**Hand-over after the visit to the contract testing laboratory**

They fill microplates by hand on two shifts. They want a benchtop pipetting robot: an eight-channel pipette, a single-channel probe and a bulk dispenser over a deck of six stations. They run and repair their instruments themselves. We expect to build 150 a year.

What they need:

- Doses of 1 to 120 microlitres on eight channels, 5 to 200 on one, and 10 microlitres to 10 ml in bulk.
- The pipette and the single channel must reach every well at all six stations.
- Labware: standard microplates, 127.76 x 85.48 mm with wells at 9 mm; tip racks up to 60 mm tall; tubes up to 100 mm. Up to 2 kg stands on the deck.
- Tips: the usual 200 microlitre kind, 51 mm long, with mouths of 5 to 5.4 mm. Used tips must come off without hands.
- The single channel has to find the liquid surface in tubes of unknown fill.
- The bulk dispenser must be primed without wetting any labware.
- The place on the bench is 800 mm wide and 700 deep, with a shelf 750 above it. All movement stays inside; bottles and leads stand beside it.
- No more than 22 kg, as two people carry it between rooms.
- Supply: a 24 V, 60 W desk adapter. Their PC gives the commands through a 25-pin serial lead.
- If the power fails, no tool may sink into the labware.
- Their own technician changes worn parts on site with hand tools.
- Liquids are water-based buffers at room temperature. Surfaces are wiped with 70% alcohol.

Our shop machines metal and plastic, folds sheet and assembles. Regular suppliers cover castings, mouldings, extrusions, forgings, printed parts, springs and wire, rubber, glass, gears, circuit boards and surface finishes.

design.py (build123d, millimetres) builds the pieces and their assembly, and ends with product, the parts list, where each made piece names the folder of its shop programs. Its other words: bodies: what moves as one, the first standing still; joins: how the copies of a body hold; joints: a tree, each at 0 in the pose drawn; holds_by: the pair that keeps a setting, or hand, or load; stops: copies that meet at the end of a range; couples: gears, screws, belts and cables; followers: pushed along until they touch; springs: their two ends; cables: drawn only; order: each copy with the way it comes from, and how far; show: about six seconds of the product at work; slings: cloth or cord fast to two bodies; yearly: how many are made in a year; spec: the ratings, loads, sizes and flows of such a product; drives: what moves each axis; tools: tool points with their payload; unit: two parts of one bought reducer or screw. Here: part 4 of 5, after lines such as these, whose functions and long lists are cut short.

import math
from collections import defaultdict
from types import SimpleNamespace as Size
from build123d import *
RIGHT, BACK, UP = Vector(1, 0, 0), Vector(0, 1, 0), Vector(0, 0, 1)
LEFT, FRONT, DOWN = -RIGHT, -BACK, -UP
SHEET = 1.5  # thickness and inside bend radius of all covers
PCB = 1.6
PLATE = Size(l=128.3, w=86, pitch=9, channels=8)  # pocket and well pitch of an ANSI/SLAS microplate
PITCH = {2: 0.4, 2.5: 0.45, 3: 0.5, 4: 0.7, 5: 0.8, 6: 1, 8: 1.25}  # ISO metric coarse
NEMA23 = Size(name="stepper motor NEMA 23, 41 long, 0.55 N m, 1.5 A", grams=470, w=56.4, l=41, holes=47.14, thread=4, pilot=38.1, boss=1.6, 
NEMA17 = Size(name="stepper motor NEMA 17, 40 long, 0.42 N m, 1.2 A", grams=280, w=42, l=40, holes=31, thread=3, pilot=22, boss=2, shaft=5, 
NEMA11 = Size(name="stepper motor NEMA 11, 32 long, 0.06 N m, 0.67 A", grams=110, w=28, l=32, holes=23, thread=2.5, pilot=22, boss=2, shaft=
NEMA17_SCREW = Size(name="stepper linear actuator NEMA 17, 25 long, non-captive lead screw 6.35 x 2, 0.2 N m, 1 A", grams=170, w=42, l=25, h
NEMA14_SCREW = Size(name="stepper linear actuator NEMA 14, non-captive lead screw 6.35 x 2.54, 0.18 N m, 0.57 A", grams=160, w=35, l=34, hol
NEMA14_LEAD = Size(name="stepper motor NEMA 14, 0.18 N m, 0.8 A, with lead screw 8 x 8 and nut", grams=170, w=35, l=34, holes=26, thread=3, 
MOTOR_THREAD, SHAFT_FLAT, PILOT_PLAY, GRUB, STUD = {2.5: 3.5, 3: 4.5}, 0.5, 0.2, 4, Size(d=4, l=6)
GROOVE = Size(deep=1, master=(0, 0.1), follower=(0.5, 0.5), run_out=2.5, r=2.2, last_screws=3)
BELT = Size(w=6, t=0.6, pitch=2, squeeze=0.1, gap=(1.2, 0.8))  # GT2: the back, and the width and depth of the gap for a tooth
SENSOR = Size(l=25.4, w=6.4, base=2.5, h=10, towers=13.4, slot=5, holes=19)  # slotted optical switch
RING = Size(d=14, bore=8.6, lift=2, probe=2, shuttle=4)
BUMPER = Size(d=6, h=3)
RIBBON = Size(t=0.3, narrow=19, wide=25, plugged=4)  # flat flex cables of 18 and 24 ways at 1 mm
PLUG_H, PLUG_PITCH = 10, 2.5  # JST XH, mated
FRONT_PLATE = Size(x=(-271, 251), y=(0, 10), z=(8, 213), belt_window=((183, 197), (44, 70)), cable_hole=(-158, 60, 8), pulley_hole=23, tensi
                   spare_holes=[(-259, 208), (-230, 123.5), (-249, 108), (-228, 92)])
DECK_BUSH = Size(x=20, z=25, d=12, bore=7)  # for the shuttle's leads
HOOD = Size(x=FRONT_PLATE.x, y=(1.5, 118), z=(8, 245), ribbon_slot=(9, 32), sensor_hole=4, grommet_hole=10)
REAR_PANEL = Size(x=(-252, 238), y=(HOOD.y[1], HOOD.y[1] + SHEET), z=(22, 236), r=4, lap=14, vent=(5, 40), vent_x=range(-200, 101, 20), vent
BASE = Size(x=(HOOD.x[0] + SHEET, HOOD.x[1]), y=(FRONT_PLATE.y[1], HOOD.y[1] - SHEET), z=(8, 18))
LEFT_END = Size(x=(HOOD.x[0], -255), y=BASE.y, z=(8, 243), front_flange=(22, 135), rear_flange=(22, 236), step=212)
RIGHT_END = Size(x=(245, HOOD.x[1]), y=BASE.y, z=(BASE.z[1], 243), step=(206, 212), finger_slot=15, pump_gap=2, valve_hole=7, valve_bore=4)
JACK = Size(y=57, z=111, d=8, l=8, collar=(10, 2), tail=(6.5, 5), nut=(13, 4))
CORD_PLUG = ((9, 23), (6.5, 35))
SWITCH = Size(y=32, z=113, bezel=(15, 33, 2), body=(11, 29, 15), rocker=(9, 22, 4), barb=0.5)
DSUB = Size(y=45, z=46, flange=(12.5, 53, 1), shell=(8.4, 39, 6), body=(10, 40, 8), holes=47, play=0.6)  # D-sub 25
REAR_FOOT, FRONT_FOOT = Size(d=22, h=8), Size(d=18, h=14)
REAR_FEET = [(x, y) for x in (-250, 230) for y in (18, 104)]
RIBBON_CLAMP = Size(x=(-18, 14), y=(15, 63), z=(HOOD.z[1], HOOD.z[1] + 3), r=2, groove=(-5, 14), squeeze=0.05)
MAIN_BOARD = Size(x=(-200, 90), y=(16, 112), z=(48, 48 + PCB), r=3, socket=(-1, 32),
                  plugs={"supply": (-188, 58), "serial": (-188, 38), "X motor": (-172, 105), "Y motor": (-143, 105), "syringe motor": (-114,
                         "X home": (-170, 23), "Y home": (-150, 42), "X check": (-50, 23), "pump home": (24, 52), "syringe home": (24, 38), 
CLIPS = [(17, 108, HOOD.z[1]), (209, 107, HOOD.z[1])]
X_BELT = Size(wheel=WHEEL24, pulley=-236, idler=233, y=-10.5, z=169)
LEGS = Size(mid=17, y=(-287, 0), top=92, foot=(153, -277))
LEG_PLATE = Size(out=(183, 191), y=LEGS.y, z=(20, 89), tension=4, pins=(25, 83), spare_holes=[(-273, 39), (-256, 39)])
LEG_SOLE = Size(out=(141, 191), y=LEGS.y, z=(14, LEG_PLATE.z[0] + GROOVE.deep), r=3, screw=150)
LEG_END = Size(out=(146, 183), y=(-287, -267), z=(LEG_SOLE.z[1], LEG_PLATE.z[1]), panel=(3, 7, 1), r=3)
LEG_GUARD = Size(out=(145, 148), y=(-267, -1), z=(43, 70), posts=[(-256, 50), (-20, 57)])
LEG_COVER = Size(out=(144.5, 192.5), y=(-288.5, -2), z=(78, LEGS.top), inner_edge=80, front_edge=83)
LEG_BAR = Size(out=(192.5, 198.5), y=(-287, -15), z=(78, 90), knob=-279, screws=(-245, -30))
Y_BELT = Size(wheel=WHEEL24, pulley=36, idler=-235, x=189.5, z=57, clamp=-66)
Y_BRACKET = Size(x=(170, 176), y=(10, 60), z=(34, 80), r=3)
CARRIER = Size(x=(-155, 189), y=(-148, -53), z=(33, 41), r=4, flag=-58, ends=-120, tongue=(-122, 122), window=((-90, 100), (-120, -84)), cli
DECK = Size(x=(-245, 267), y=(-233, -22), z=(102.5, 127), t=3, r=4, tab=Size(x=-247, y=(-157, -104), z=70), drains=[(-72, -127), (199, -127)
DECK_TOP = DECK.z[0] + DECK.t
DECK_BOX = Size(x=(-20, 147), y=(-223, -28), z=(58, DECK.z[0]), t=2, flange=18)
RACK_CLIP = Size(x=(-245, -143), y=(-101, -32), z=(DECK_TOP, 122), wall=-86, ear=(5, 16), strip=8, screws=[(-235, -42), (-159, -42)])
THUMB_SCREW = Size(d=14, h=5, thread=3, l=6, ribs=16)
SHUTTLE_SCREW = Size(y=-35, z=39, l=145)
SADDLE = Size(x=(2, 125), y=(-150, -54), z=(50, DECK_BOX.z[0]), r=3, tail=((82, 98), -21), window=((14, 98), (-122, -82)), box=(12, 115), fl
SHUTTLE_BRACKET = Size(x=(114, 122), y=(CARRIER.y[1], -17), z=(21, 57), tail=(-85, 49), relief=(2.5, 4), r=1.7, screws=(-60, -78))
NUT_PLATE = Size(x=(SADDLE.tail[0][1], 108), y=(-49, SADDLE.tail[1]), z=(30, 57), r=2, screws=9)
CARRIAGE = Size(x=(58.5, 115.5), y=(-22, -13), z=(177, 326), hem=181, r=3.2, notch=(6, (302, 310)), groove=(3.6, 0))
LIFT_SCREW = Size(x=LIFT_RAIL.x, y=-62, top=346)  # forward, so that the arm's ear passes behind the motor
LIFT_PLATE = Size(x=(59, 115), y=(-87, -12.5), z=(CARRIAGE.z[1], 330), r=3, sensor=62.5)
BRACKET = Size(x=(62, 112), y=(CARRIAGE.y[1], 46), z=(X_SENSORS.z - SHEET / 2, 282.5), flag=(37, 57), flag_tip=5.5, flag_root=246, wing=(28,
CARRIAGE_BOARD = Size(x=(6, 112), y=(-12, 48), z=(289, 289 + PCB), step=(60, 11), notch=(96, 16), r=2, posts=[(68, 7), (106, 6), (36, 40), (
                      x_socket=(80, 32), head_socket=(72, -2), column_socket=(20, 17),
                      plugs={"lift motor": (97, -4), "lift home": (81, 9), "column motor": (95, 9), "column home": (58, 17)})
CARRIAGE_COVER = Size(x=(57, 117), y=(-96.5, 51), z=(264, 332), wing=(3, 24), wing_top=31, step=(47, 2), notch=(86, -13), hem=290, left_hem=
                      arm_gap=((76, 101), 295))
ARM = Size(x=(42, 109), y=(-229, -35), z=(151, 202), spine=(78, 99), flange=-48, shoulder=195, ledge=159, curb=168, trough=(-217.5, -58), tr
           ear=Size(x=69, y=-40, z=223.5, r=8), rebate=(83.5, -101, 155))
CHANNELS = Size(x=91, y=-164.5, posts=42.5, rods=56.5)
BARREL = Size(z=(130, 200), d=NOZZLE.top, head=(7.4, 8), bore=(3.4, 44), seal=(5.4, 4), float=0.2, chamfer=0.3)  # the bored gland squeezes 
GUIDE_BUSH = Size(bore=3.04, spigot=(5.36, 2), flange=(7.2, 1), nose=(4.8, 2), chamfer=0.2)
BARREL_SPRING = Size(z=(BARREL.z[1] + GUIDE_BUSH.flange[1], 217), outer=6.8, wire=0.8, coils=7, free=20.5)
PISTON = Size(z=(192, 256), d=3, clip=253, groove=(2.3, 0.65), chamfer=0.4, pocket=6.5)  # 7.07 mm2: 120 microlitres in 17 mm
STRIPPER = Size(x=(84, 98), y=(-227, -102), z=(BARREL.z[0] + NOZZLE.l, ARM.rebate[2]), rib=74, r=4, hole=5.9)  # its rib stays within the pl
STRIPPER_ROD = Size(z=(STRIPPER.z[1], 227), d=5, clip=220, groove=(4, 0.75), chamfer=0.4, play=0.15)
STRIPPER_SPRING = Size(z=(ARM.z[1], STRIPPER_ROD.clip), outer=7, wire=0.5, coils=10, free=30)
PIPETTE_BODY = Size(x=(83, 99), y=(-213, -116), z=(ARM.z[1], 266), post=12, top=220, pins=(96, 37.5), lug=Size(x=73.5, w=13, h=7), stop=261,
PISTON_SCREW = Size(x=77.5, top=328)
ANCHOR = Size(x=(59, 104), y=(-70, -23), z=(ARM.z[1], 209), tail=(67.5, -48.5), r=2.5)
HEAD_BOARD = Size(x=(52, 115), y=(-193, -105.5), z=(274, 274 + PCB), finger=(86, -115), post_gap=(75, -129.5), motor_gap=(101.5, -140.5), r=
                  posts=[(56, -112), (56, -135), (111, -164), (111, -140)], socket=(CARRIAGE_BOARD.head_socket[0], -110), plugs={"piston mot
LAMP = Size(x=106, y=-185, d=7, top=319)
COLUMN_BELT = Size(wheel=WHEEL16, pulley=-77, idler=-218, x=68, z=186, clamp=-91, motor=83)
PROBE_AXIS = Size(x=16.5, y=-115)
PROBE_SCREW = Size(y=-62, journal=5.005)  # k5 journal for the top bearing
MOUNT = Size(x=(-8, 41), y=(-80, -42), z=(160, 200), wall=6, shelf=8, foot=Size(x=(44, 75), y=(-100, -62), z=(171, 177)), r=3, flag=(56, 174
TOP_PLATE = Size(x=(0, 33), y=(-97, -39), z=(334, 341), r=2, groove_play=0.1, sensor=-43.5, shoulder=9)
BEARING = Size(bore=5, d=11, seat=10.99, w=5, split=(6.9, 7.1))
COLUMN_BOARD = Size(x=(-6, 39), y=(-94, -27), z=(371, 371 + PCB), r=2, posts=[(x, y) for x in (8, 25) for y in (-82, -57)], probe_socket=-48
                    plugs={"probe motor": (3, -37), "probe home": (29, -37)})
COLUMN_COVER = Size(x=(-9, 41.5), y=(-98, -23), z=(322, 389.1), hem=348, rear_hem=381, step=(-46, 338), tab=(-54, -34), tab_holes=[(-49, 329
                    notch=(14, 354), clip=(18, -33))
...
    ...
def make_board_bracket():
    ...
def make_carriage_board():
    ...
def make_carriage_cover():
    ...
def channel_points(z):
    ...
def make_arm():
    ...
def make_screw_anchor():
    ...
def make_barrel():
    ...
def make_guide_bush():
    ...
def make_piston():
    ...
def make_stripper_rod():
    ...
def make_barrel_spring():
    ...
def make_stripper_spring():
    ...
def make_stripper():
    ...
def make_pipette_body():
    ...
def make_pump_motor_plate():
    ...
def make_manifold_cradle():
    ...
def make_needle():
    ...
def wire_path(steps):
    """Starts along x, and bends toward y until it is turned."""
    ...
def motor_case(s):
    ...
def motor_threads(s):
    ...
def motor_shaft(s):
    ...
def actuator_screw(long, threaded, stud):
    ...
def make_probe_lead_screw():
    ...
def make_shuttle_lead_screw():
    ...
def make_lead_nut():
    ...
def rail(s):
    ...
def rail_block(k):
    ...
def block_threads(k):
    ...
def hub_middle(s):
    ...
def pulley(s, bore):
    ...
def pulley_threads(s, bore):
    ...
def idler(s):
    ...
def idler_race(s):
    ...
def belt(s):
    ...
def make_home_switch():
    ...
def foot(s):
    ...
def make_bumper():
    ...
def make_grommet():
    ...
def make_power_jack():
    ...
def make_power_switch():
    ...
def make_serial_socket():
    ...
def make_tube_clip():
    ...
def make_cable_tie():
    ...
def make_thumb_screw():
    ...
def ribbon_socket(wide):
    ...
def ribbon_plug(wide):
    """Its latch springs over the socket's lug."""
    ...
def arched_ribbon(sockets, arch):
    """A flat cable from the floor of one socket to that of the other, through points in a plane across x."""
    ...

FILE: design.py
def make_x_ribbon():
    start, end, lying = MAIN_SOCKET.position, X_SOCKET.position, HOOD_TOP + RIBBON.t / 2
    with BuildPart() as ribbon, datum(Pos(start)):
        with BuildSketch() as strip:
            with BuildLine():
                FilletPolyline((start.X, start.Z), (start.X, lying), (X_LOOP.centre, lying), radius=X_LOOP.dive)
                TangentArc((X_LOOP.centre, lying), (X_LOOP.centre, end.Z), tangent=(1, 0))
                Line((X_LOOP.centre, end.Z), (end.X, end.Z))
            trace(line_width=RIBBON.t)
        extruded(strip.sketch, "y", about(start.Y, RIBBON.wide), Mode.ADD)
    return ribbon.part


def make_lamp():
    top, r = LAMP.top - HEAD_BOARD.z[1], LAMP.d / 2
    with BuildPart() as lamp:
        round_step(LAMP.d, (0, top))
        fillet(lamp.edges().sort_by(Axis.Z)[-1], r - 0.5)
    return lamp.part


def flangeless_nut(s, port, sleeve=None):
    """With its ferrule, for a flat-bottomed port so deep."""
    top = s.neck + s.h
    with BuildPart() as fitting:
        round_step(s.ferrule, (-port, 0))
        round_step(s.thread, (-s.l, s.neck))
        hexagon(s.af, (s.neck, top))
        if sleeve:
            top += sleeve[1]
            round_step(sleeve[0], (s.neck, top))
        round_step(TUBE_D, (-port, top), Mode.SUBTRACT)
    return fitting.part


def make_hose_nut():
    s = HOSE_NUT
    return flangeless_nut(s, thread_depth(s.thread, s.l) + 2.5 * PITCH[s.thread], s.sleeve)


def barbed_fitting(s):
    (barb, reach), top, d, long = s.barb, s.h + s.barb[1], s.thread, s.l
    with BuildPart() as fitting:
        turned([(0, -long), (d / 2, -long), (d / 2, s.h), (barb / 2 - 0.4, s.h), (barb / 2 - 0.4, top - reach / 2), (barb / 2 + 0.2, top - reach / 2), (barb / 2 - 0.5, top), (0, top)])
        hexagon(s.af, (0, s.h))
        add(ring(HOSE.d, HOSE.nut, (s.h, top)))
        round_step(s.bore, (-long, top), Mode.SUBTRACT)
    return fitting.part


def make_syringe_barrel():
    s, low, floor = SYRINGE, -length(SYRINGE.z), VALVE.z[0] + VALVE.port - SYRINGE.z[1]
    with BuildPart() as barrel:
        round_step(s.d, (low, 0))
        round_step(s.cap[0], (low, low + s.cap[1]))
        round_step(s.cap[0], (-s.cap[1], 0))
        round_step(s.thread[0], (0, s.thread[1]))
        round_step(s.nose, (0, floor))
        round_step(s.bore, (low, 0), Mode.SUBTRACT)
        round_step(UNION.bore, (0, floor), Mode.SUBTRACT)
    return barrel.part


def make_syringe_plunger():
    s = SYRINGE
    with BuildPart() as plunger:
        round_step(s.button[0], (0, s.button[1]))
        round_step(s.rod, (0, s.tip - FINGER_TOP))
        round_step(3, (0, s.button[1] - 1), Mode.SUBTRACT)
    return plunger.part


def make_syringe_valve():
    s = VALVE
    with BuildPart() as valve, datum(s):
        block(s.x, s.y, s.z, 1, "x")
        with Locations(aimed((s.x[1], SYRINGE.y, middle(s.z)), RIGHT)):
            Cylinder(s.coil[0] / 2, s.coil[1], align=ON_END)
        for at in VALVE_PORTS:
            holes([at.position], -normal(at), VALVE_NUT.thread, s.port)
        tap(VALVE_SCREWS, through=5)
    return valve.part


# Places of the bought units

STEEL, STAINLESS, BLACK = {"material": "steel C45", "finish": "steel"}, {"material": "stainless steel 420", "finish": "stainless steel"}, "black plastic"
MOTOR = {"material": "aluminium A380", "finish": "black paint"}
TURNED = {"material": "aluminium 6061-T6", "finish": "aluminium"}
RUBBER = {"material": "rubber NBR", "finish": "black rubber"}


def linear_guide(name, ways, fixed, moving):
    """Each rail with its blocks."""
    size, k = ways[0].size, ways[0].kind
    bought = f"profile rail guide {k.name}, {length(size.span)} long"
    return [standard(f"{name} rail", bought, lambda: rail(size), [way.rail], fixed, grams=round(k.grams[0] * length(size.span)), **STAINLESS)
            + standard(f"{name} guide block", bought, lambda: rail_block(k), way.blocks, moving, grams=k.grams[1], threads=block_threads(k), **STAINLESS) for way in ways]


def belt_drive(name, motor, at, size, pulley_at, idler_at, body):
    wheel, rotor = size.wheel, f"{name} rotor"
    pulley_name, idler_name = (f"GT2 {kind}, {wheel.teeth} teeth" for kind in ("pulley", "idler on ball bearings"))
    teeth = round((2 * abs(size.idler - size.pulley) + wheel.teeth * BELT.pitch) / BELT.pitch)
    grub_at = pulley_at * aimed((motor.shaft / 2 - SHAFT_FLAT + GRUB, 0, hub_middle(wheel)), RIGHT)
    return Size(
        motor=standard(f"{name} motor", motor.name, lambda: motor_case(motor), [at], body, grams=motor.grams - 10, threads=[] if motor.flange else motor_threads(motor), **MOTOR)
        + standard(f"{name} motor shaft", motor.name, lambda: motor_shaft(motor), [at], rotor, **STEEL),
        pulley=standard(f"{name} pulley", f"{pulley_name}, bore {motor.shaft}", lambda: pulley(wheel, motor.shaft), [pulley_at], rotor, threads=pulley_threads(wheel, motor.shaft), **TURNED),
        grub=standard("Set screw M3x4, thread lock", "ISO4026 M3x4", lambda: set_screw(3, GRUB), [grub_at], rotor),
        idler=standard(f"{name} idler", idler_name, lambda: idler(wheel), [idler_at], f"{name} idler", **TURNED)
        + standard(f"{name} idler sleeve", idler_name, lambda: idler_race(wheel), [idler_at], body, **STEEL),
        belt=standard(f"{name} belt", f"toothed belt GT2, {BELT.w} wide, {teeth} teeth", lambda: belt(size), [pulley_at], body, material="rubber CR", finish="black rubber"),
        name=name, body=body, lead=wheel.teeth * BELT.pitch, pulley_at=pulley_at, idler_at=idler_at, grub_at=grub_at)


def actuator(name, motor, at, body, shoulder, long, rides, threaded=0, stud=STUD.l):
    """A stepper whose rotor is the nut of a screw that doesn't turn; the screw's stud goes in with thread lock."""
    return (standard(f"{name} motor", motor.name, lambda: motor_case(motor), [at], body, grams=motor.grams, threads=motor_threads(motor), **MOTOR)
            + standard(f"{name} screw", motor.name, lambda: actuator_screw(long, threaded, stud), [shoulder], rides, threads=[thread(True, STUD.d, (0, 0, 0), (0, 0, -stud))], **STAINLESS))


def screw_drive(name, at, body, model, nut_at, rides):
    """A stepper whose shaft is the lead screw, and the nut that comes with it."""
    s = NEMA14_LEAD
    return (standard(f"{name} motor", s.name, lambda: motor_case(s), [at], body, grams=s.grams, threads=motor_threads(s), **MOTOR)
            + standard(f"{name} lead screw", s.name, model, [at], f"{name.lower()} screw", **STAINLESS),
            standard(f"{name} nut", s.name, make_lead_nut, [nut_at], rides, material="acetal (POM)", finish="#8a5a48 plastic",
                     threads=[thread(False, 3, (side * NUT.holes / 2, 0, 0), (side * NUT.holes / 2, 0, -NUT.flange[2])) for side in SIDES]))


def home_switch(at, body="frame"):
    return standard("Home switch", "slotted optical home switch, 5 V, with 3 leads", make_home_switch, [at], body, material="PC", finish=BLACK, grams=2)


def rubber_ring(name, t, point, body, way=UP):
    return standard(f"{name} stop ring", f"rubber washer {RING.d} x {RING.bore} x {t}", lambda: ring(RING.bore, RING.d, (0, t)), [aimed(point, way)], body, **RUBBER)


def clips(places, body="frame"):
    return standard("Tube clip", "self-adhesive tube clip", make_tube_clip, places, body, material="PA6", finish=BLACK)


def fitting(name, bought, s, at, material):
    return standard(name, f"{bought}, M{s.thread} with sealing ring, and clamping nut for 6 x 4 hose, 10 bar", lambda: barbed_fitting(s), [at], material=material, finish="white plastic",
                    threads=[thread(True, s.thread, (0, 0, 0), (0, 0, -s.l))])


def feet(name, s, points):
    return standard(name, f"rubber foot {s.d} x {s.h} with stud M4", lambda: foot(s), [Pos(x, y, 0) for x, y in points],
                    threads=[thread(True, STUD.d, (0, 0, s.h), (0, 0, s.h + STUD.l))], **RUBBER)


def flat_cable(name, model, wide, places, bodies, rides=0):
    """A flat cable with a latching plug crimped on each end, and their sockets."""
    ways, ends = wide - 1, list(zip(places, bodies))
    words = {"material": "PBT-GF30", "finish": BLACK, "grams": 1}
    return Size(cable=standard(f"{name} flat cable", f"flat flexible cable, {ways} ways at 1 mm", model, [Pos(places[0].position)], bodies[rides], material="PET", finish=BLACK, flexible=True, grams=6),
                sockets=[standard(f"Flat cable socket {ways}", f"shrouded socket for a latching plug, {ways} ways at 1 mm", lambda: ribbon_socket(wide), [at], body, **words)[0] for at, body in ends],
                plugs=[standard(f"Flat cable plug {ways}", f"latching crimp plug for flat cable, {ways} ways at 1 mm", lambda: ribbon_plug(wide), [at], body, **words)[0] for at, body in ends],
                places=places, bodies=bodies)


def seals(name, bore, cord, places, body="frame"):
    return standard(name, f"ORING {bore}x{cord}", lambda: o_ring(bore, cord), places, body, material="rubber FKM")


X_GUIDE, = linear_guide("X", [X_WAY], "frame", "carriage")
Y_GUIDES = dict(zip(SIDES, linear_guide("Y", both(Y_WAYS), "frame", "carrier")))
SHUTTLE_GUIDES = linear_guide("Shuttle", SHUTTLE_WAYS, "carrier", "deck")
LIFT_GUIDE, = linear_guide("Lift", [LIFT_WAY], "carriage", "arm")
PISTON_GUIDES = linear_guide("Piston", PISTON_WAYS, "arm", "piston head")
COLUMN_GUIDE, = linear_guide("Column", [COLUMN_WAY], "arm", "column")
PROBE_GUIDE, = linear_guide("Probe", [PROBE_WAY], "column", "probe")
SYRINGE_GUIDE, = linear_guide("Syringe", [SYRINGE_WAY], "frame", "syringe slide")

X_DRIVE = belt_drive("X", NEMA23, X_MOTOR, X_BELT, X_PULLEY, X_IDLER, "frame")
Y_DRIVE = belt_drive("Y", NEMA17, Y_MOTOR, Y_BELT, Y_PULLEY, Y_IDLER, "frame")
COLUMN_DRIVE = belt_drive("Column", NEMA11, COLUMN_MOTOR, COLUMN_BELT, COLUMN_PULLEY, COLUMN_IDLER, "arm")
BELT_DRIVES = [X_DRIVE, Y_DRIVE, COLUMN_DRIVE]

LUG_TOP = PIPETTE_BODY.z[0] + PIPETTE_BODY.lug.h
PUMP_PISTON_AT = aimed((PUMP_PISTON.x[0], PUMP_AXIS.y, PUMP_AXIS.z), RIGHT, UP)
LIFT_ACTUATOR = actuator("Lift", NEMA17_SCREW, LIFT_MOTOR, "carriage", Pos(LIFT_SCREW.x, LIFT_SCREW.y, ANCHOR.z[1]), LIFT_SCREW.top - ANCHOR.z[1], "arm", LIFT_SCREW.top - ANCHOR.z[1] - 2)
PISTON_ACTUATOR = actuator("Piston", NEMA14_SCREW, PISTON_MOTOR, "piston head", Pos(PISTON_SCREW.x, CHANNELS.y, LUG_TOP), PISTON_SCREW.top - LUG_TOP, "arm", PISTON_SCREW.top - LUG_TOP - 2)
PUMP_ACTUATOR = actuator("Pump", NEMA14_SCREW, PUMP_MOTOR, "frame", aimed(PUMP_PISTON_AT.position, LEFT), PUMP_SCREW_L, "pump piston", stud=PUMP_PISTON.stud)
SYRINGE_ACTUATOR = actuator("Syringe", NEMA14_SCREW, SYRINGE_MOTOR, "frame", Pos(SYRINGE_DRIVE_X, SYRINGE_RAIL.y, SYRINGE_SLIDE.z[1]), PUMP_SCREW_L, "syringe slide")

PROBE_ACTUATOR, LEAD_NUT = screw_drive("Probe", PROBE_MOTOR, "column", make_probe_lead_screw, PROBE_NUT, "probe")
SHUTTLE_ACTUATOR, DECK_NUT = screw_drive("Shuttle", SHUTTLE_MOTOR, "carrier", make_shuttle_lead_screw, SHUTTLE_NUT, "deck")
BEARING_AT = Pos(PROBE_AXIS.x, PROBE_SCREW.y, TOP_PLATE.z[0])
TOP_BEARING = (standard("Bearing inner ring", "BEARING 685", lambda: ring(BEARING.bore, BEARING.split[0], (0, BEARING.w)), [BEARING_AT], "probe screw")
               + standard("Bearing outer ring", "BEARING 685", lambda: ring(BEARING.split[1], BEARING.d, (0, BEARING.w)), [BEARING_AT], "column"))

X_SWITCHES = [name for at in X_HOMES for name in home_switch(at)]
Y_SWITCH, PUMP_SWITCH, SYRINGE_SWITCH = (home_switch(at) for at in (Y_HOME, PUMP_HOME, SYRINGE_HOME))
LIFT_SWITCH, PISTON_SWITCH = home_switch(LIFT_HOME, "carriage"), home_switch(PISTON_HOME, "piston head")
COLUMN_SWITCH, PROBE_SWITCH = home_switch(COLUMN_HOME, "arm"), home_switch(PROBE_HOME, "column")
SHUTTLE_SWITCH = home_switch(SHUTTLE_HOME, "carrier")
SHUTTLE_RING = rubber_ring("Shuttle", RING.shuttle, (NUT_PLATE.x[1], SHUTTLE_SCREW.y, SHUTTLE_SCREW.z), "deck", RIGHT)
LIFT_RING = rubber_ring("Lift", RING.lift, (LIFT_SCREW.x, LIFT_SCREW.y, ANCHOR.z[1]), "arm")
LOWER_RING = rubber_ring("Probe", RING.probe, (PROBE_AXIS.x, PROBE_SCREW.y, MOUNT.z[1]), "column")
UPPER_RING = rubber_ring("Probe", RING.probe, (PROBE_AXIS.x, PROBE_SCREW.y, NUT_ARM.z[1]), "probe")
BUMPERS = standard("Bumper", f"FOOT {BUMPER.d}x{BUMPER.h}", make_bumper, COLUMN_BUMPERS, "arm")
HOUSING_FEET = feet("Rear foot", REAR_FOOT, REAR_FEET)
LEG_FEET = {side: feet("Front foot", FRONT_FOOT, [(leg_x(side, LEGS.foot[0]), LEGS.foot[1])]) for side in SIDES}

JACK_AT, SWITCH_AT, DSUB_AT = (aimed((x, s.y, s.z), LEFT, UP) for x, s in ((HOOD.x[0], JACK), (HOOD.x[0], SWITCH), (BASE.x[0], DSUB)))
standard("Power jack", "JACK 5.5x2.1", make_power_jack, [JACK_AT])
standard("Jack nut", "ISO4035 M8x1", lambda: nut(JACK.d, *JACK.nut), [aimed((BASE.x[0], JACK.y, JACK.z), RIGHT, UP)])
standard("Power switch", "rocker switch, snap-in, 24 V 6 A", make_power_switch, [SWITCH_AT], material="PA6", finish=BLACK, grams=8)
standard("Serial socket", "D-sub socket, 25 ways, with rivet nuts", make_serial_socket, [DSUB_AT], grams=14, **STEEL,
         threads=[thread(False, 3, (side * DSUB.holes / 2, 0, 0), (side * DSUB.holes / 2, 0, -5)) for side in SIDES])
standard("Lamp", "LED lamp with light pipe, green, 20 mA", make_lamp, [Pos(LAMP.x, LAMP.y, HEAD_BOARD.z[1])], "piston head", material="PC", finish="#b8f080 plastic", grams=1)
GROMMETS = standard("Mount bush", "bush of a two-piece rubber mount, M4", make_grommet, [Pos(x, y, HOOD_TOP) for x, y in HANGER.mounts], **RUBBER)
MOUNT_RINGS = standard("Mount ring", "ring of a two-piece rubber mount, M4", lambda: ring(GROMMET.bore, GROMMET.d, (0, HOOD_TOP - SHEET - HANGER.z[1])),
                       [Pos(x, y, HANGER.z[1]) for x, y in HANGER.mounts], **RUBBER)
MOUNT_SLEEVES = standard("Mount sleeve", "sleeve of a two-piece rubber mount, M4", lambda: ring(GROMMET.sleeve, GROMMET.bore, (0, HANGER_SCREWS.grip)),
                         [Pos(x, y, HANGER.z[1]) for x, y in HANGER.mounts], **A2)
standard("Cable bush", f"rubber sleeve {RIGHT_END.valve_hole} x {RIGHT_END.valve_bore} x {length(RIGHT_END.x)}", lambda: ring(RIGHT_END.valve_bore, RIGHT_END.valve_hole, (0, length(RIGHT_END.x))), [aimed(VALVE_LEAD, LEFT)], **RUBBER)
standard("Deck bush", f"rubber sleeve {DECK_BUSH.d} x {DECK_BUSH.bore} x {PLATE_BACK}", lambda: ring(DECK_BUSH.bore, DECK_BUSH.d, FRONT_PLATE.y), [aimed((DECK_BUSH.x, 0, DECK_BUSH.z), BACK)], **RUBBER)
HOOD_CLIPS, COVER_CLIP = clips([Pos(*point) for point in CLIPS]), clips([Pos(*COLUMN_COVER.clip, COLUMN_COVER.z[1])], "column")
CARRIER_CLIPS = clips([aimed((x, y, CARRIER.z[0]), DOWN, RIGHT) for x, y in CARRIER.clips], "carrier")
MAST_STEM = (TUBE_MAST_AT * wire_path(TUBE_MAST.steps)).edges().sort_by(SortBy.LENGTH)[-1]
TIES_AT = [aimed(MAST_STEM @ share, MAST_STEM % share, (MAST_STEM % share).cross(RIGHT)) for share in TIE.along]
TIES = standard("Cable tie", f"cable tie, {TIE.w} wide", make_cable_tie, TIES_AT, material="PA6", finish=BLACK)
THUMB_SCREWS = standard("Thumb screw", "knurled thumb screw M3 x 6", make_thumb_screw, [Pos(x, y, DECK_TOP + SHEET) for x, y in RACK_CLIP.screws], "deck", material="PA6", finish=BLACK,
                        threads=[thread(True, THUMB_SCREW.thread, (0, 0, 0), (0, 0, -THUMB_SCREW.l))])

X_CABLE = flat_cable("X", make_x_ribbon, RIBBON.wide, [MAIN_SOCKET, X_SOCKET], ("frame", "carriage"))
HEAD_CABLE = flat_cable("Head", lambda: arched_ribbon(HEAD_SOCKETS, HEAD_ARCH), RIBBON.narrow, HEAD_SOCKETS, ("carriage", "piston head"), rides=1)
COLUMN_CABLE = flat_cable("Column", lambda: arched_ribbon(COLUMN_SOCKETS, COLUMN_ARCH), RIBBON.narrow, COLUMN_SOCKETS, ("carriage", "column"))
PROBE_CABLE = flat_cable("Probe", lambda: arched_ribbon(PROBE_SOCKETS, PROBE_ARCH), RIBBON.narrow, PROBE_SOCKETS, ("column", "probe"))
FLAT_CABLES = [X_CABLE, HEAD_CABLE, COLUMN_CABLE, PROBE_CABLE]
BOARD_SOCKETS = {"Main board-1": X_CABLE.sockets[:1], "Carriage board-1": [X_CABLE.sockets[1], HEAD_CABLE.sockets[0], COLUMN_CABLE.sockets[0]], "Head board-1": HEAD_CABLE.sockets[1:],
                 "Column board-1": [COLUMN_CABLE.sockets[1], PROBE_CABLE.sockets[0]], "Probe board-1": PROBE_CABLE.sockets[1:]}

PISTON_SEALS = seals("Piston seal", PISTON.d, 1.5, [Pos(point) for point in channel_points(BARREL.z[1] - middle((GUIDE_BUSH.spigot[1], BARREL.seal[1])))], "arm")
PISTON_CLIPS = standard("Piston clip", "DIN6799 2.3", lambda: e_clip(2.3, 6, 0.6), [Pos(point) for point in channel_points(PISTON.clip)], "piston head")
ROD_CLIPS = standard("Rod clip", "DIN6799 4", lambda: e_clip(4, 9, 0.7), [Pos(CHANNELS.x, y, STRIPPER_ROD.clip) for y in ROD_Y], "stripper")
PUMP_SEAL = seals("Pump seal", 12.5, 2, [aimed((PUMP_PISTON.seal, PUMP_AXIS.y, PUMP_AXIS.z), RIGHT)], "pump piston")
HEAD_SEAL = seals("Pump head seal", 16.5, 1.5, [aimed((PUMP_CYLINDER.x[1] - PUMP_CYLINDER.seal[1] / 2, PUMP_AXIS.y, PUMP_AXIS.z), RIGHT)])
CHECK_VALVES = [name for role, way, at in zip(("Inlet", "Outlet"), ("barb to thread", "thread to barb"), PUMP_PORTS)
                for name in fitting(f"{role} valve", f"check valve, PPS and FKM, flow from {way}", CHECK_VALVE, at, "PPS-GF40")]
INLET_BARB = fitting("Hose barb", "hose barb", BARB, INLET, "PP")
GALLERY_PLUGS = standard("Gallery plug, thread sealant", "ISO4026 M5x10", lambda: set_screw(*MANIFOLD.plug),
                         [aimed((MANIFOLD_X, y, MANIFOLD.gallery[1]), way) for y, way in zip(MANIFOLD.y, (FRONT, BACK))], material="stainless steel 316")
standard("Hose nut", f"flangeless nut M{HOSE_NUT.thread} with ferrule and bend sleeve, for {TUBE_D} mm tube", make_hose_nut, [UNION_AT * Pos(Z=UNION.h)], "probe", material="stainless steel 316", finish="stainless steel",
         threads=[thread(True, HOSE_NUT.thread, (0, 0, HOSE_NUT.neck), (0, 0, -HOSE_NUT.l))])
SYRINGE_UNIT = (standard("Syringe barrel", "glass syringe, 250 microlitres in 30 mm, M6 with PTFE nose", make_syringe_barrel, [Pos(SYRINGE.x, SYRINGE.y, SYRINGE.z[1])], material="glass", finish="clear", grams=9,
                         threads=[thread(True, SYRINGE.thread[0], (0, 0, 0), (0, 0, SYRINGE.thread[1]))])
                + standard("Syringe plunger", "glass syringe, 250 microlitres in 30 mm, M6 with PTFE nose", make_syringe_plunger, [Pos(SYRINGE.x, SYRINGE.y, FINGER_TOP)], "syringe slide", **STAINLESS,
                           threads=[thread(False, 3, (0, 0, 0), (0, 0, SYRINGE.button[1] - 1))]))
VALVE_NUTS = standard("Valve nut", f"flangeless nut M{VALVE_NUT.thread} with ferrule, for {TUBE_D} mm tube", lambda: flangeless_nut(VALVE_NUT, VALVE.port), VALVE_PORTS[:2],
                      material="stainless steel 316", finish="stainless steel", threads=[thread(True, VALVE_NUT.thread, (0, 0, VALVE_NUT.neck), (0, 0, -VALVE_NUT.l))])
standard("Syringe valve", "three-way solenoid valve, PTFE, three flat-bottomed ports M6, 24 V 2 W", make_syringe_valve, [place(VALVE)], material="PPS-GF40", finish="#b9b4a6 plastic", grams=45,
         threads=[thread(False, VALVE_NUT.thread, at.position, (at * Pos(Z=-VALVE.port)).position) for at in (place(VALVE).inverse() * port for port in VALVE_PORTS)]
         + [thread(False, 3, mouth, mouth + RIGHT * 5) for mouth in (seat + RIGHT * VALVE_SCREWS.grip - place(VALVE).position for seat in VALVE_SCREWS.seats)])


# Cables and tubes

def cable(d, *legs, finish="black rubber"):
    """Each leg names a body, and then the points that the cable passes on it."""
    stations = [(body, Vector(point)) for body, *points in legs for point in points]
    ways = [(b - a).normalized() for (_, a), (_, b) in zip(stations, stations[1:])]
    headings = [(a + b).normalized() for a, b in zip(ways[:1] + ways, ways + ways[-1:])]
    return {"d": d, "finish": finish, "through": [[body, list(point), list(way)] for (body, point), way in zip(stations, headings)]}


def into(board, plug, way=UP, lead=12):
    """The last two points of a cable that ends in a plug on a board."""
    end = Vector(*board.plugs[plug], board.z[way.Z > 0]) + way * PLUG_H
    return end + way * lead, end


def to_main(d, plug, *points, **words):
    return cable(d, ("frame", *points, *into(MAIN_BOARD, plug)), **words)


def harness():
    motor, sensor, wire, core, red, clear = 3, 2, 1.6, 1.2, {"finish": "red plastic"}, {"finish": "#e4ddd2 plastic"}
    tail, contacts = HOOD.x[0] + JACK.l + JACK.tail[1], HOOD.x[0] + SWITCH.body[2]
    (inlet, outlet), barb = ((at * Pos(Z=CHECK_VALVE.h + CHECK_VALVE.barb[1])).position for at in PUMP_PORTS), BARB.h + BARB.barb[1]
    to_probe, to_supply = ((at * Pos(Z=VALVE_NUT.neck + VALVE_NUT.h)).position for at in VALVE_PORTS[:2])
    return [
        # The adapter's cord, with the grip and the bend relief of its plug
        *[cable(d, ("frame", *[(HOOD.x[0] - JACK.collar[1] - out, JACK.y, JACK.z) for out in (1, reach)])) for d, reach in CORD_PLUG],
        cable(4, ("frame", (HOOD.x[0] - JACK.collar[1], JACK.y, JACK.z), (-310, JACK.y, JACK.z), (-350, 60, 95), (-385, 70, 30), (-430, 85, 2))),
        cable(wire, ("frame", (tail, JACK.y, JACK.z + 2), (-249, 55, 115), (-243, 44, 118), (-248, 34, 121), (contacts, SWITCH.y, SWITCH.z + 8)), **red),
        to_main(wire, "supply", (contacts, SWITCH.y, SWITCH.z - 8), (-240, 34, 103), (-200, 53, 86), **red),
        to_main(wire, "supply", (tail, JACK.y, JACK.z - 2), (-240, 58, 107), (-200, 61, 88)),
        # The housing is bonded to minus, as the ground of the level sensor
        cable(wire, ("frame", (tail, JACK.y - 2, JACK.z), (-248, 50, 109), (-236, 36, 112), (-240, 20, 119), (-250, 14, 120), LEFT_END_SCREWS.seats[1] + Vector(2.75, 1, 0))),
        to_main(motor, "serial", (BASE.x[0] + DSUB.body[2], DSUB.y, DSUB.z), (-245, 44, 50), (-215, 40, 78), (-196, 38, 80)),
        to_main(motor, "X motor", (X_BELT.pulley, 44, X_BELT.z - NEMA23.w / 2), (-232, 50, 125), (-188, 90, 94)),
        to_main(motor, "Y motor", (140, Y_BELT.pulley + NEMA17.w / 2, Y_BELT.z), (137, 72, 59), (100, 102, 84), (-120, 103, 86)),
        to_main(motor, "syringe motor", (SYRINGE_DRIVE_X - NEMA14_SCREW.w / 2, SYRINGE_RAIL.y, 165), (190, 48, 160), (100, 96, 96), (-92, 98, 90)),
        to_main(motor, "pump motor", (172, PUMP_AXIS.y, PUMP_AXIS.z - NEMA14_SCREW.w / 2), (168, 78, 170), (100, 90, 108), (-62, 94, 94)),
        *[cable(core, ("frame", *[Vector(point) + BACK * way for point in (VALVE_LEAD, VALVE_LEAD + LEFT * 13, (205, 22, 182), (150, 22, 125), (56, 23, 86))],
                       *[point + RIGHT * way for point in into(MAIN_BOARD, "valve")]), **words) for way, words in zip(about(0, PLUG_PITCH), (red, {}))],
        to_main(sensor, "X home", X_HOMES[0].position, X_HOMES[0].position + BACK * 8, (-232, 30, 226), (-196, 28, 205), (-176, 24, 130)),
        to_main(sensor, "X check", X_HOMES[1].position, X_HOMES[1].position + BACK * 8, (-41, 30, 216), (-48, 26, 140)),
        to_main(sensor, "Y home", Y_HOME.position + Vector(3, SENSOR.w / 2, 0), (-162, -32, 40), (-160, -18, 49), (-158, -3, 59), (-158, 12, 61), (-155, 25, 75), (-152, 36, 77)),
        to_main(sensor, "pump home", PUMP_HOME.position + Vector(2, 0, -SENSOR.w / 2), (203, 78, 168), (150, 66, 130), (42, 54, 86)),
        to_main(sensor, "syringe home", SYRINGE_HOME.position + Vector(-SENSOR.w / 2, 0, -2), (185, 45, 127), (100, 40, 98), (40, 38, 84)),
        # The shuttle's leads are clipped under the carrier, and hang in loops between the legs
        cable(motor, ("carrier", SHUTTLE_MOTOR.position + Vector(NEMA14_LEAD.l / 2, -NEMA14_LEAD.w / 2, -11), (133, -62, 28), (115, -65.5, 29.8), (90, -65.5, 29.8), (68, -80, 27), (56, -125, 23), (38, -148, 22)),
              ("frame", (22, -122, 22), (DECK_BUSH.x + 1, -20, DECK_BUSH.z), (DECK_BUSH.x + 1, 14, DECK_BUSH.z), (50, 50, 27), (92, 80, 35), (99, 95, 62), (78, 105, 82), *into(MAIN_BOARD, "shuttle motor"))),
        cable(sensor, ("carrier", SHUTTLE_HOME.position + Vector(SENSOR.w / 2, 5, 3.5), (-95, -97, 43), (-87, -96, 41), (-83, -94, 33), (-81, -84, 29.5), (-78, -70, 29.8), (-68, -64, 29.8), (-50, -64, 29.8),
                       (-28, -80, 27), (-16, -125, 23), (2, -148, 22)),
              ("frame", (18, -122, 22), (DECK_BUSH.x - 2, -20, DECK_BUSH.z), (DECK_BUSH.x - 2, 14, DECK_BUSH.z), (45, 54, 24), (93, 52, 36), (98, 42, 64), (78, 38, 82), *into(MAIN_BOARD, "shuttle home"))),
        cable(motor, ("carriage", (LIFT_SCREW.x + NEMA17_SCREW.w / 2, -53, 306), (112.5, -45, 306), (112.5, -24, 306), (112.5, -12, 306), (108, -6, 313), (101, -4, 315), *into(CARRIAGE_BOARD, "lift motor", lead=7))),
        cable(sensor, ("carriage", LIFT_HOME.position + Vector(0, SENSOR.towers / 2, -6), (62, -44, 315), (61.5, -26, 306), (61.5, -14, 306), (57, -9, 307), (56, 0, 310), (64, 7, 315), (75, 9, 316),
                       *into(CARRIAGE_BOARD, "lift home", lead=8))),
        cable(motor, ("arm", (COLUMN_BELT.motor + NEMA11.l, COLUMN_BELT.pulley, COLUMN_BELT.z), (124, -73, 184), (131, -58, 182), (129, -48, 204)),
              ("carriage", (130, 2, 268), (124, 13, 291), (114, 13, 296), (108, 12, 309), (101, 10, 315), *into(CARRIAGE_BOARD, "column motor", lead=8))),
        cable(sensor, ("arm", COLUMN_HOME.position + Vector(-2, -2, SENSOR.w / 2), (52, -53, 190), (50, -52, 208)),
              ("carriage", (50, -24, 272), (51, 2, 298), (52, 9, 311), (55, 15, 314), *into(CARRIAGE_BOARD, "column home", lead=7))),
        cable(motor, ("piston head", *spots(PISTON_MOTOR, [(0, -NEMA14_SCREW.w / 2)], -28), (62, -147, 296), (62, -139, 302), (65, -131, 301), *into(HEAD_BOARD, "piston motor", lead=8))),
        cable(sensor, ("piston head", PISTON_HOME.position + Vector(5, 0, SENSOR.h), (103, -112, 276), (106, -123, 293), (108, -143, 301), *into(HEAD_BOARD, "piston home", lead=8))),
        cable(motor, ("column", (PROBE_AXIS.x, PROBE_SCREW.y + NEMA14_LEAD.w / 2, 166), (14, -37, 170), (6, -33, 195), (0, -38, 260), (0, -34, 320), *into(COLUMN_BOARD, "probe motor", DOWN))),
        cable(sensor, ("column", PROBE_HOME.position + Vector(4, SENSOR.w / 2, -3), (24, -34, 333), (28, -33, 342), *into(COLUMN_BOARD, "probe home", DOWN, 10))),
        cable(1, ("probe", (STRAP.screw, PROBE_AXIS.y - 3, STRAP.z[1] + 0.6), (STRAP.screw, -125, 338), (30, -130, 335), (30.5, -132, 330), *spots(PROBE_BOARD_AT, [PROBE_BOARD.wire], PCB))),
        # Probe tube, from the syringe valve along the hood and up its mast
        cable(TUBE_D, ("frame", to_probe, (259, 28, 222), (257, 70, 236), (255, 118, 238), (236, 122, 249), (222, 109, 248.2), (200, 107, 248.2), (30, 108, 248.2), (15, 109, 249), (8, 113, 255),
                  *spots(TIES_AT[0], [(TIE.tube, 0)]), (0, 115, 310), (-7, 105, 400), *spots(TIES_AT[1], [(TIE.tube, 0)]), (-16, 80, 498), (-13, 56, 528), (0, 25, 539), (22, -12, 545)),
              ("column", (48, -52, 547), (66, -85, 544), (75, -125, 526), (68, -146, 502)), ("probe", (31, -145, 450), (17, -122, 416), UNION_AT.position + UP * (UNION.h + HOSE_NUT.neck + HOSE_NUT.h + HOSE_NUT.sleeve[1]))),
        # Supply tube of the syringe, supply hose of the pump, and the hose to the manifold, which is stowed behind the housing while its mast is down
        cable(TUBE_D, ("frame", to_supply, (262, 1, 188), (270, 0, 178), (278, 6, 160), (286, 12, 135), (300, 30, 50), (330, 50, 1))),
        cable(HOSE.d, ("frame", inlet, (345, 64, 207), (385, 55, 170), (405, 50, 60), (440, 50, 3)), **clear),
        cable(HOSE.d, ("frame", outlet, (339, 84, 206), (343, 93, 195), (330, 107, 185), (300, 119, 179), (240, 138, 160), (120, 150, 145), (25, 150, 170), (-3, 150, 213), (17, 150, 242), (50, 150, 246),
                  (85, 150, 236), (150, 145, 208), (215, 138, 202), (250, 128, 218), (259, 113, 233), (270, 77, 243), (283, 30, 246), (292, -8, 237), (303, -38, 216), (317, -72, 192), (319, -100, 181), (306, -124, 177), (288, -138, 177), (INLET * Pos(Z=barb)).position), **clear)]


# Order of assembly

def numbered(name, count):
    return [f"{name}-{k + 1}" for k in range(count)]


def put(names, way=None, travel=120, **words):
    step = {"put": [names] if isinstance(names, str) else list(names), **words}
    return [{**step, "from": list(way), "travel": travel} if way else step]


def fasten(*patterns, room=25, **words):
    return [step for s in patterns for names in (s.washers, s.names) if names for step in put(names, -s.way, s.length + room, **words)]


def clinched(*patterns):
    return [step for s in patterns for step in put(s.nuts, s.way, 15)]


def group(name, steps, way, travel=200):
    return [{"group": name, "steps": steps}, *put(f"@{name}", way, travel)]


def aside(names, shift):
    return {"aside": {name: list(shift) for name in names}}


def placed(steps):
    return [name for step in steps for name in (placed(step["steps"]) if "group" in step else step["put"]) if not name.startswith("@")]


def guided(unit, way, rail_screws, which=slice(None)):
    """A rail and its blocks go on together; the blocks are run aside for the screws that they cover."""
    along, reach, steps = Plane(way.rail).x_dir, way.kind.l / 2 + 4, put(unit, way.up, 40)
    for name, seat in zip(rail_screws.names[which], rail_screws.seats[which]):
        off = min(((seat - at.position).dot(along) for at in way.blocks), key=abs)
        shift = off + math.copysign(reach, middle(way.size.span) - way.size.block - off)
        steps += put(name, way.up, 35, **(aside(unit[1:], along * shift) if abs(off) < reach else {}))
    return steps


def board_on(name, way, travel=200, sockets_from=UP, more=()):
    return group(name.lower(), put(f"{name}-1") + put([*BOARD_SOCKETS[f"{name}-1"], *more], sockets_from), way, travel)


def plugged(s, between=()):
    """The plugs click into their sockets one after the other, and the cable lies between them."""
    first, second = (put(name, normal(at), 20) for name, at in zip(s.plugs, s.places))
    return [*first, *between, *second, *put(s.cable, in_place="threaded")]


def pulley_on(drive, **words):
    return put(drive.pulley, normal(drive.pulley_at), 30, **words) + put(drive.grub, normal(drive.grub_at), 12)


def axle_nut(axle):
    return put(axle.nuts[0], axle.way, 15) + put(axle.nuts[1], axle.way, 15)


def leg_steps(side, hand):
    steps = (put(f"{hand} leg plate-1") + put(f"{hand} sole-1", DOWN) + fasten(SOLE_SCREWS[side]) + put(LEG_FEET[side], DOWN, 30)
             + guided(Y_GUIDES[side], Y_WAYS[side], Y_RAIL_SCREWS[side], slice(GROOVE.last_screws * (side < 0), None)) + put(f"{hand} leg end-1", UP) + fasten(LEG_END_SCREWS[side])
             + (fasten(Y_STOPS) if side > 0 else put(Y_SWITCH, LEFT * side) + fasten(Y_HOME_SCREWS)))
    return fasten(LEG_PINS[side]) + group(f"{hand} leg", steps, FRONT) + fasten(LEG_SCREWS[side], HEEL_SCREWS[side])


def leg_closing(side, hand, **words):
    k = (side + 3) // 2
    return (fasten(GUARD_PILLARS[side], **words) + put(f"Leg guard-{k}", UP, 60) + fasten(GUARD_SCREWS[side], **words)
            + put(f"{hand} leg cover-1", UP, 60) + put(f"Leg bar-{k}", RIGHT * side) + fasten(BAR_SCREWS[side], BAR_KNOBS[side]))

def assembly_order():
    last = GROOVE.last_screws
    frame = (put("Front plate-1") + fasten(GUSSET_PINS) + put("Deck bush-1", BACK, 20) + leg_steps(-1, "Left") + leg_steps(1, "Right")
             + put("Base plate-1", BACK) + fasten(BASE_SCREWS) + put(HOUSING_FEET, DOWN, 30) + guided(X_GUIDE, X_WAY, X_RAIL_SCREWS) + fasten(X_STOPS)
             + put(X_DRIVE.motor, BACK) + fasten(X_MOTOR_SCREWS) + pulley_on(X_DRIVE) + put(X_DRIVE.idler, FRONT) + fasten(X_AXLE) + axle_nut(X_AXLE)
             + put(X_DRIVE.belt, in_place="wound")
             + group("Y drive", put("Y motor bracket-1") + put(Y_DRIVE.motor, LEFT) + fasten(Y_MOTOR_SCREWS) + pulley_on(Y_DRIVE), UP, 260) + fasten(Y_BRACKET_SCREWS)
             + put(Y_DRIVE.idler, LEFT, 60) + fasten(Y_AXLE) + axle_nut(Y_AXLE))
    shuttle_drive = put("Shuttle bracket-1") + put(SHUTTLE_ACTUATOR, RIGHT, 160) + fasten(SHUTTLE_MOTOR_SCREWS)
    shuttle_nut = put("Nut plate-1") + put(DECK_NUT, LEFT) + fasten(SHUTTLE_NUT_SCREWS) + put(SHUTTLE_RING, RIGHT)
    saddle = put("Saddle-1") + fasten(SHUTTLE_FLAG) + group("shuttle nut", shuttle_nut, RIGHT) + fasten(NUT_PLATE_SCREWS)
    carrier = (put("Deck carrier-1") + fasten(Y_FLAG) + put(CARRIER_CLIPS, DOWN) + put(SHUTTLE_SWITCH, UP) + fasten(SHUTTLE_HOME_SCREWS)
               + guided(SHUTTLE_GUIDES[0], SHUTTLE_WAYS[0], SHUTTLE_RAIL_SCREWS[0]) + guided(SHUTTLE_GUIDES[1], SHUTTLE_WAYS[1], SHUTTLE_RAIL_SCREWS[1], slice(last, None))
               + group("shuttle drive", shuttle_drive, UP, 60) + fasten(SHUTTLE_BRACKET_SCREWS)
               + group("saddle", saddle, LEFT, 300) + fasten(*SHUTTLE_BLOCK_SCREWS, SHUTTLE_STOP) + put(SHUTTLE_RAIL_SCREWS[1].names[:last], UP, 35))
    carrier_on = group("carrier", carrier, UP, 260) + fasten(*both(Y_BLOCK_SCREWS))
    clamp = put("Belt cap-2", LEFT, 15) + fasten(Y_CAP_SCREWS)
    drawn_out = aside([*placed(carrier_on + clamp), "Y belt seat-1", *[unit[1] for unit in both(Y_GUIDES)]], FRONT * 60)
    deck = (carrier_on + put(Y_RAIL_SCREWS[-1].names[:last], UP, 35) + put("Y belt seat-1", UP) + put(Y_DRIVE.belt, in_place="wound") + clamp
            + leg_closing(-1, "Left") + leg_closing(1, "Right", **drawn_out) + group("deck box", put("Deck box-1") + clinched(DECK_SCREWS), UP) + fasten(DECK_BOX_SCREWS))
    stations = (group("deck plate", put("Deck-1") + fasten(STATION_PINS), FRONT, 300) + fasten(DECK_SCREWS) + put("Rack clip-1", UP) + put(THUMB_SCREWS, UP, 30)
                + put(numbered("Tip box holder", len(TIP_HOLDERS)), UP)
                + group("plate holder", put("Plate holder-1") + put(numbered("Corner post", len(POSTS)), UP) + fasten(POST_SCREWS), UP))
    syringe = (put("Right end-1") + put("Cable bush-1", RIGHT, 20) + fasten(EARTH_SCREW) + guided(SYRINGE_GUIDE, SYRINGE_WAY, SYRINGE_RAIL_SCREWS)
               + group("syringe slide", put("Syringe slide-1") + fasten(SYRINGE_FLAG), LEFT) + fasten(SYRINGE_BLOCK_SCREWS)
               + group("syringe drive", put("Pump motor plate-2") + put(SYRINGE_ACTUATOR, UP) + fasten(SYRINGE_MOTOR_SCREWS) + put(SYRINGE_SWITCH, DOWN) + fasten(SYRINGE_HOME_SCREWS), UP)
               + fasten(SYRINGE_PLATE_SCREWS) + group("syringe", put("Syringe valve-1") + put(SYRINGE_UNIT, DOWN) + put(VALVE_NUTS[0], UP, 20) + put(VALVE_NUTS[1], FRONT, 20), RIGHT)
               + fasten(VALVE_SCREWS, PLUNGER_SCREW))
    panel = (group("left end", put("Left end-1") + clinched(HOOD_LEFT_SCREWS), LEFT) + fasten(LEFT_END_SCREWS)
             + put("Power jack-1", LEFT, 40) + put("Jack nut-1", RIGHT, 40) + put("Power switch-1", LEFT, 40) + put("Serial socket-1", RIGHT, 40) + fasten(DSUB_SCREWS))
    pump = (put("Pump hanger-1") + put("Pump body-1", DOWN) + fasten(PUMP_BODY_SCREWS) + put("Pump cylinder-1", RIGHT)
            + group("pump piston", put("Pump piston-1") + put(PUMP_SEAL, in_place="wound"), RIGHT) + fasten(PUMP_FLAG)
            + group("pump drive", put("Pump motor plate-1") + put(PUMP_ACTUATOR, LEFT) + fasten(PUMP_MOTOR_SCREWS) + put(PUMP_SWITCH, RIGHT) + fasten(PUMP_HOME_SCREWS), LEFT)
            + fasten(PUMP_PLATE_SCREWS) + put(HEAD_SEAL, RIGHT) + put("Pump head-1", RIGHT) + fasten(PUMP_HEAD_SCREWS) + put(CHECK_VALVES, RIGHT, 40))
    hood = (put("Hood-1") + clinched(*HOOD_NUTS) + put(X_SWITCHES, FRONT) + fasten(*X_HOME_SCREWS)
            + put(GROMMETS, UP, 30) + put(MOUNT_RINGS, DOWN, 30) + put(MOUNT_SLEEVES, UP, 30) + group("pump", pump, DOWN, 300) + fasten(HANGER_SCREWS) + put(HOOD_CLIPS, UP))
    housing = (fasten(MAIN_PILLARS) + board_on("Main board", UP, 260) + fasten(MAIN_BOARD_SCREWS)
               + panel + group("right end", syringe, RIGHT) + fasten(RIGHT_END_SCREWS, RIGHT_END_BASE_SCREWS)
               + group("hood", hood, UP, 300) + fasten(HOOD_LIP_SCREWS, HOOD_BASE_SCREWS, HOOD_RIGHT_SCREWS, HOOD_LEFT_SCREWS))
    channels = PLATE.channels
    pipette_body = put("Pipette body-1") + [step for parts in zip(PISTON_GUIDES, PISTON_WAYS, PISTON_RAIL_SCREWS) for step in guided(*parts)]
    pistons = [step for k, clip in enumerate(PISTON_CLIPS, 1) for step in group(f"piston {k}", put(f"Piston-{k}") + put(clip, LEFT, 15), UP)]
    arm = (put("Arm-1") + fasten(PIPETTE_BODY_PINS, FORK_DOWELS) + put(numbered("Barrel", channels), UP) + put(PISTON_SEALS, UP, 30) + put(numbered("Guide bush", channels), UP, 30)
           + put(numbered("Barrel spring", channels), UP, 40) + group("pipette body", pipette_body, UP) + fasten(PIPETTE_BODY_SCREWS)
           + group("stripper", put("Stripper-1") + put(numbered("Stripper rod", 2), UP) + fasten(STRIPPER_SCREWS), DOWN) + put(numbered("Stripper spring", 2), UP, 50) + put(ROD_CLIPS, LEFT, 30)
           + guided(COLUMN_GUIDE, COLUMN_WAY, COLUMN_RAIL_SCREWS) + put(BUMPERS, UP, 60) + put(COLUMN_SWITCH, UP, 60) + fasten(COLUMN_HOME_SCREWS))
    head = (group("piston bar", put("Piston bar-1") + put("Upper jaw-1", DOWN) + fasten(UPPER_JAW_SCREWS, UPPER_JAW_SMALL_SCREWS), UP) + fasten(*PISTON_BLOCK_SCREWS, PISTON_STOP, PISTON_FLAG)
            + put(PISTON_SWITCH, BACK, 12) + fasten(PISTON_HOME_SCREWS) + pistons
            + group("piston drive", put("Head plate-1") + put(PISTON_ACTUATOR, UP) + fasten(PISTON_MOTOR_SCREWS), UP) + fasten(HEAD_PLATE_SCREWS, HEAD_PILLARS)
            + board_on("Head board", UP, more=["Lamp-1"]) + fasten(HEAD_BOARD_SCREWS))
    carriage = (put("Carriage plate-1", FRONT, 300) + fasten(X_BLOCK_SCREWS) + put("Belt cap-1", path=[list(DOWN * 3), list(FRONT * 60)]) + fasten(X_CAP_SCREWS)
                + guided(LIFT_GUIDE, LIFT_WAY, LIFT_RAIL_SCREWS) + fasten(LIFT_STOP) + group("arm", arm, FRONT, 300) + fasten(LIFT_BLOCK_SCREWS, room=190) + fasten(EAR_SCREWS)
                + group("tensioner", put("Tensioner-1") + put(COLUMN_DRIVE.idler, LEFT) + fasten(COLUMN_AXLE, JACK_SCREW), LEFT) + fasten(TENSIONER_SCREWS))
    fork = put("Manifold fork-1") + fasten(FORK_PINS, FORK_MAGNETS)
    lift = (group("anchor", put("Screw anchor-1") + fasten(LIFT_FLAG) + put(LIFT_RING, UP), UP) + fasten(ANCHOR_SCREWS)
            + group("bracket", put("Board bracket-1") + put(BRACKET_STANDOFFS, DOWN, 20), UP) + fasten(BRACKET_SCREWS) + board_on("Carriage board", UP) + fasten(CARRIAGE_BOARD_SCREWS)
            + group("lift drive", put("Lift motor plate-1") + put(LIFT_ACTUATOR, DOWN) + fasten(LIFT_MOTOR_SCREWS) + put(LIFT_SWITCH, DOWN) + fasten(LIFT_HOME_SCREWS), UP) + fasten(LIFT_PLATE_SCREWS)
            + group("fork", fork, RIGHT, 60) + fasten(FORK_SCREWS, FORK_TAIL_SCREWS) + put("Lower jaw-1", RIGHT) + put("Jaw strip-1", RIGHT) + fasten(LOWER_JAW_SCREWS, JAW_STRIP_SCREWS))
    mount = put("Column mount-1") + fasten(COLUMN_FLAG) + put(PROBE_ACTUATOR, DOWN, 220) + fasten(PROBE_MOTOR_SCREWS) + put(LOWER_RING, UP, 180)
    probe = (group("strap", put("Probe strap-1") + fasten(TERMINAL_SCREW) + put(TERMINAL_NUT, DOWN, 15), UP) + fasten(STRAP_SCREW)
             + group("probe tube", put("Probe union-1") + put("Probe tube-1", DOWN), UP, 220) + put("Hose nut-1", UP, 30) + put("Probe nozzle-1", DOWN, 20)
             + board_on("Probe board", FRONT, 40, BACK) + fasten(PROBE_BOARD_SCREWS))
    run_forward = aside([COLUMN_GUIDE[1], *COLUMN_BLOCK_SCREWS.names, *placed(mount)], FRONT * 60)
    column = (group("column mount", mount, UP, 200) + fasten(COLUMN_BLOCK_SCREWS, room=180) + put(COLUMN_DRIVE.motor, RIGHT) + fasten(COLUMN_MOTOR_SCREWS, **run_forward) + pulley_on(COLUMN_DRIVE, **run_forward)
              + put("Column belt seat-1", FRONT, 60) + put(COLUMN_DRIVE.belt, in_place="wound") + put("Belt cap-3", path=[list(LEFT * 14), list(UP * 60)]) + fasten(COLUMN_CAP_SCREWS)
              + put("Column-1", UP, 200) + fasten(COLUMN_SCREWS) + guided(PROBE_GUIDE, PROBE_WAY, PROBE_RAIL_SCREWS)
              + group("nut arm", put("Nut arm-1") + put(LEAD_NUT, DOWN) + fasten(NUT_SCREWS, PROBE_FLAG) + put(UPPER_RING, UP), UP)
              + put("Probe block-1", FRONT, 60) + fasten(PROBE_BLOCK_SCREWS, NUT_ARM_SCREWS)
              + group("column top", put("Column top-1") + put(TOP_BEARING, DOWN) + put(PROBE_SWITCH, DOWN) + fasten(PROBE_HOME_SCREWS), UP) + fasten(TOP_PLATE_SCREWS, COLUMN_PILLARS)
              + board_on("Column board", UP) + fasten(COVER_PILLARS) + probe)
    # The flat cables are plugged in while their sockets lie open. The main board's plug goes down through the hood's slot; the carriage's cover goes over
    # the free ends of the head's and the column's cable, and the column's cover over that of the probe's
    covers = (plugged(X_CABLE) + plugged(HEAD_CABLE, plugged(COLUMN_CABLE, put("Carriage cover-1", UP))) + plugged(PROBE_CABLE, put("Column cover-1", UP))
              + put("Rear panel-1", BACK) + fasten(REAR_PANEL_SCREWS) + fasten(*CARRIAGE_COVER_SCREWS) + put("Head cover-1", UP) + fasten(*HEAD_COVER_SCREWS)
              + fasten(COLUMN_COVER_SCREWS) + put(COVER_CLIP, UP, 15) + put("Tip hook-1", FRONT) + fasten(HOOK_SCREWS)
              + put("Cable clamp-1", LEFT, 60) + fasten(RIBBON_CLAMP_SCREWS) + put("Tube mast-1", UP) + fasten(TUBE_MAST_SCREWS) + put(TIES, in_place="tied"))
    manifold = (put("Manifold-1") + put(numbered("Needle", channels), DOWN, 30) + put(GALLERY_PLUGS[0], FRONT, 20) + put(GALLERY_PLUGS[1], BACK, 20) + put(INLET_BARB, RIGHT, 30)
                + group("manifold bar", put("Manifold bar-1") + fasten(BAR_MAGNETS), UP) + fasten(MANIFOLD_SCREWS))
    trough = (put("Trough spacer-1") + fasten(SIDE_PLATE_PINS) + put("Trough gusset-1", BACK) + fasten(SPACER_SCREWS) + put("Trough arm-1", RIGHT) + fasten(SIDE_PLATE_SCREWS, CRADLE_DOWELS)
              + put(numbered("Manifold cradle", 2), UP) + fasten(CRADLE_SCREWS, CRADLE_PINS) + fasten(MAST_STOPS))
    bracket = group("trough bracket", trough, FRONT, 100) + fasten(*GUSSET_SCREWS)
    priming = (group("trough", put("Trough-1") + fasten(*TROUGH_PLUGS), LEFT, 60) + fasten(TROUGH_SCREWS) + group("manifold", manifold, UP)
               + put("Hose mast-1", RIGHT) + put(MAST_WASHER, RIGHT, 20) + put(MAST_SPRING, RIGHT, 20) + fasten(HOSE_MAST_SCREW))
    return frame + deck + housing + bracket + stations + carriage + column + lift + head + covers + priming


if __name__ == "__main__":
    leg_guard, leg_bar, belt_cap, motor_plate, bush = make_leg_guard(), make_leg_bar(), make_belt_cap(), make_pump_motor_plate(), make_guide_bush()
    holder, post, rest, needle = make_tip_box_holder(), make_corner_post(), make_manifold_cradle(), make_needle()
    barrel, barrel_spring, piston, rod, rod_spring = make_barrel(), make_barrel_spring(), make_piston(), make_stripper_rod(), make_stripper_spring()
    assembly = Compound(children=[
        place(FRONT_PLATE) * make_front_plate(),  # Front plate-1
        place(BASE) * make_base_plate(),  # Base plate-1

        place(HOOD) * make_hood(),  # Hood-1
        place(REAR_PANEL) * make_rear_panel(),  # Rear panel-1
        place(LEFT_END) * make_left_end(),  # Left end-1
        place(RIGHT_END) * make_right_end(),  # Right end-1
        place(RIBBON_CLAMP) * make_cable_clamp(),  # Cable clamp-1
        place(MAIN_BOARD) * make_main_board(),  # Main board-1
        place(leg(LEG_PLATE, -1)) * make_left_leg_plate(),  # Left leg plate-1
        place(leg(LEG_PLATE, 1)) * make_right_leg_plate(),  # Right leg plate-1
        place(leg(LEG_SOLE, -1)) * make_left_sole(),  # Left sole-1
        place(leg(LEG_SOLE, 1)) * make_right_sole(),  # Right sole-1
        place(leg(LEG_END, -1)) * make_left_leg_end(),  # Left leg end-1
        place(leg(LEG_END, 1)) * make_right_leg_end(),  # Right leg end-1
        place(leg(LEG_COVER, -1)) * make_left_leg_cover(),  # Left leg cover-1
        place(leg(LEG_COVER, 1)) * make_right_leg_cover(),  # Right leg cover-1
        *[place(leg(LEG_GUARD, side)) * leg_guard for side in SIDES],  # Leg guard
        *[place(leg(LEG_BAR, side)) * leg_bar for side in SIDES],  # Leg bar
        place(Y_BRACKET) * make_y_motor_bracket(),  # Y motor bracket-1
        place(CARRIER) * make_deck_carrier(),  # Deck carrier-1
        *[at * belt_cap for at in (X_CAP, Y_CAP, COLUMN_CAP)],  # Belt cap
        Y_CAP * make_y_belt_seat(),  # Y belt seat-1
        place(SHUTTLE_BRACKET) * make_shuttle_bracket(),  # Shuttle bracket-1
        place(SADDLE) * make_saddle(),  # Saddle-1
        place(NUT_PLATE) * make_nut_plate(),  # Nut plate-1
        place(DECK_BOX) * make_deck_box(),  # Deck box-1
        place(DECK) * make_deck(),  # Deck-1
        place(RACK_CLIP) * make_rack_clip(),  # Rack clip-1
        *[at * holder for at in TIP_HOLDERS],  # Tip box holder
        PLATE_HOLDER_AT * make_plate_holder(),  # Plate holder-1
        *[at * post for at in POSTS],  # Corner post
        place(CARRIAGE) * make_carriage_plate(),  # Carriage plate-1
        place(LIFT_PLATE) * make_lift_motor_plate(),  # Lift motor plate-1
        place(BRACKET) * make_board_bracket(),  # Board bracket-1
        place(CARRIAGE_BOARD) * make_carriage_board(),  # Carriage board-1
        place(CARRIAGE_COVER) * make_carriage_cover(),  # Carriage cover-1
        place(ARM) * make_arm(),  # Arm-1
        place(ANCHOR) * make_screw_anchor(),  # Screw anchor-1
        *[Pos(point) * barrel for point in channel_points(BARREL.z[0])],  # Barrel
        *[Pos(point) * bush for point in channel_points(BARREL.z[1] - GUIDE_BUSH.spigot[1])],  # Guide bush
        *[Pos(point) * barrel_spring for point in channel_points(BARREL_SPRING.z[0])],  # Barrel spring
        *[Pos(point) * piston for point in channel_points(PISTON.z[0])],  # Piston
        place(PIPETTE_BODY) * make_pipette_body(),  # Pipette body-1
        place(STRIPPER) * make_stripper(),  # Stripper-1
        *[Pos(CHANNELS.x, y, STRIPPER_ROD.z[0]) * rod for y in ROD_Y],  # Stripper rod
        *[Pos(CHANNELS.x, y, STRIPPER_SPRING.z[0]) * rod_spring for y in ROD_Y],  # Stripper spring
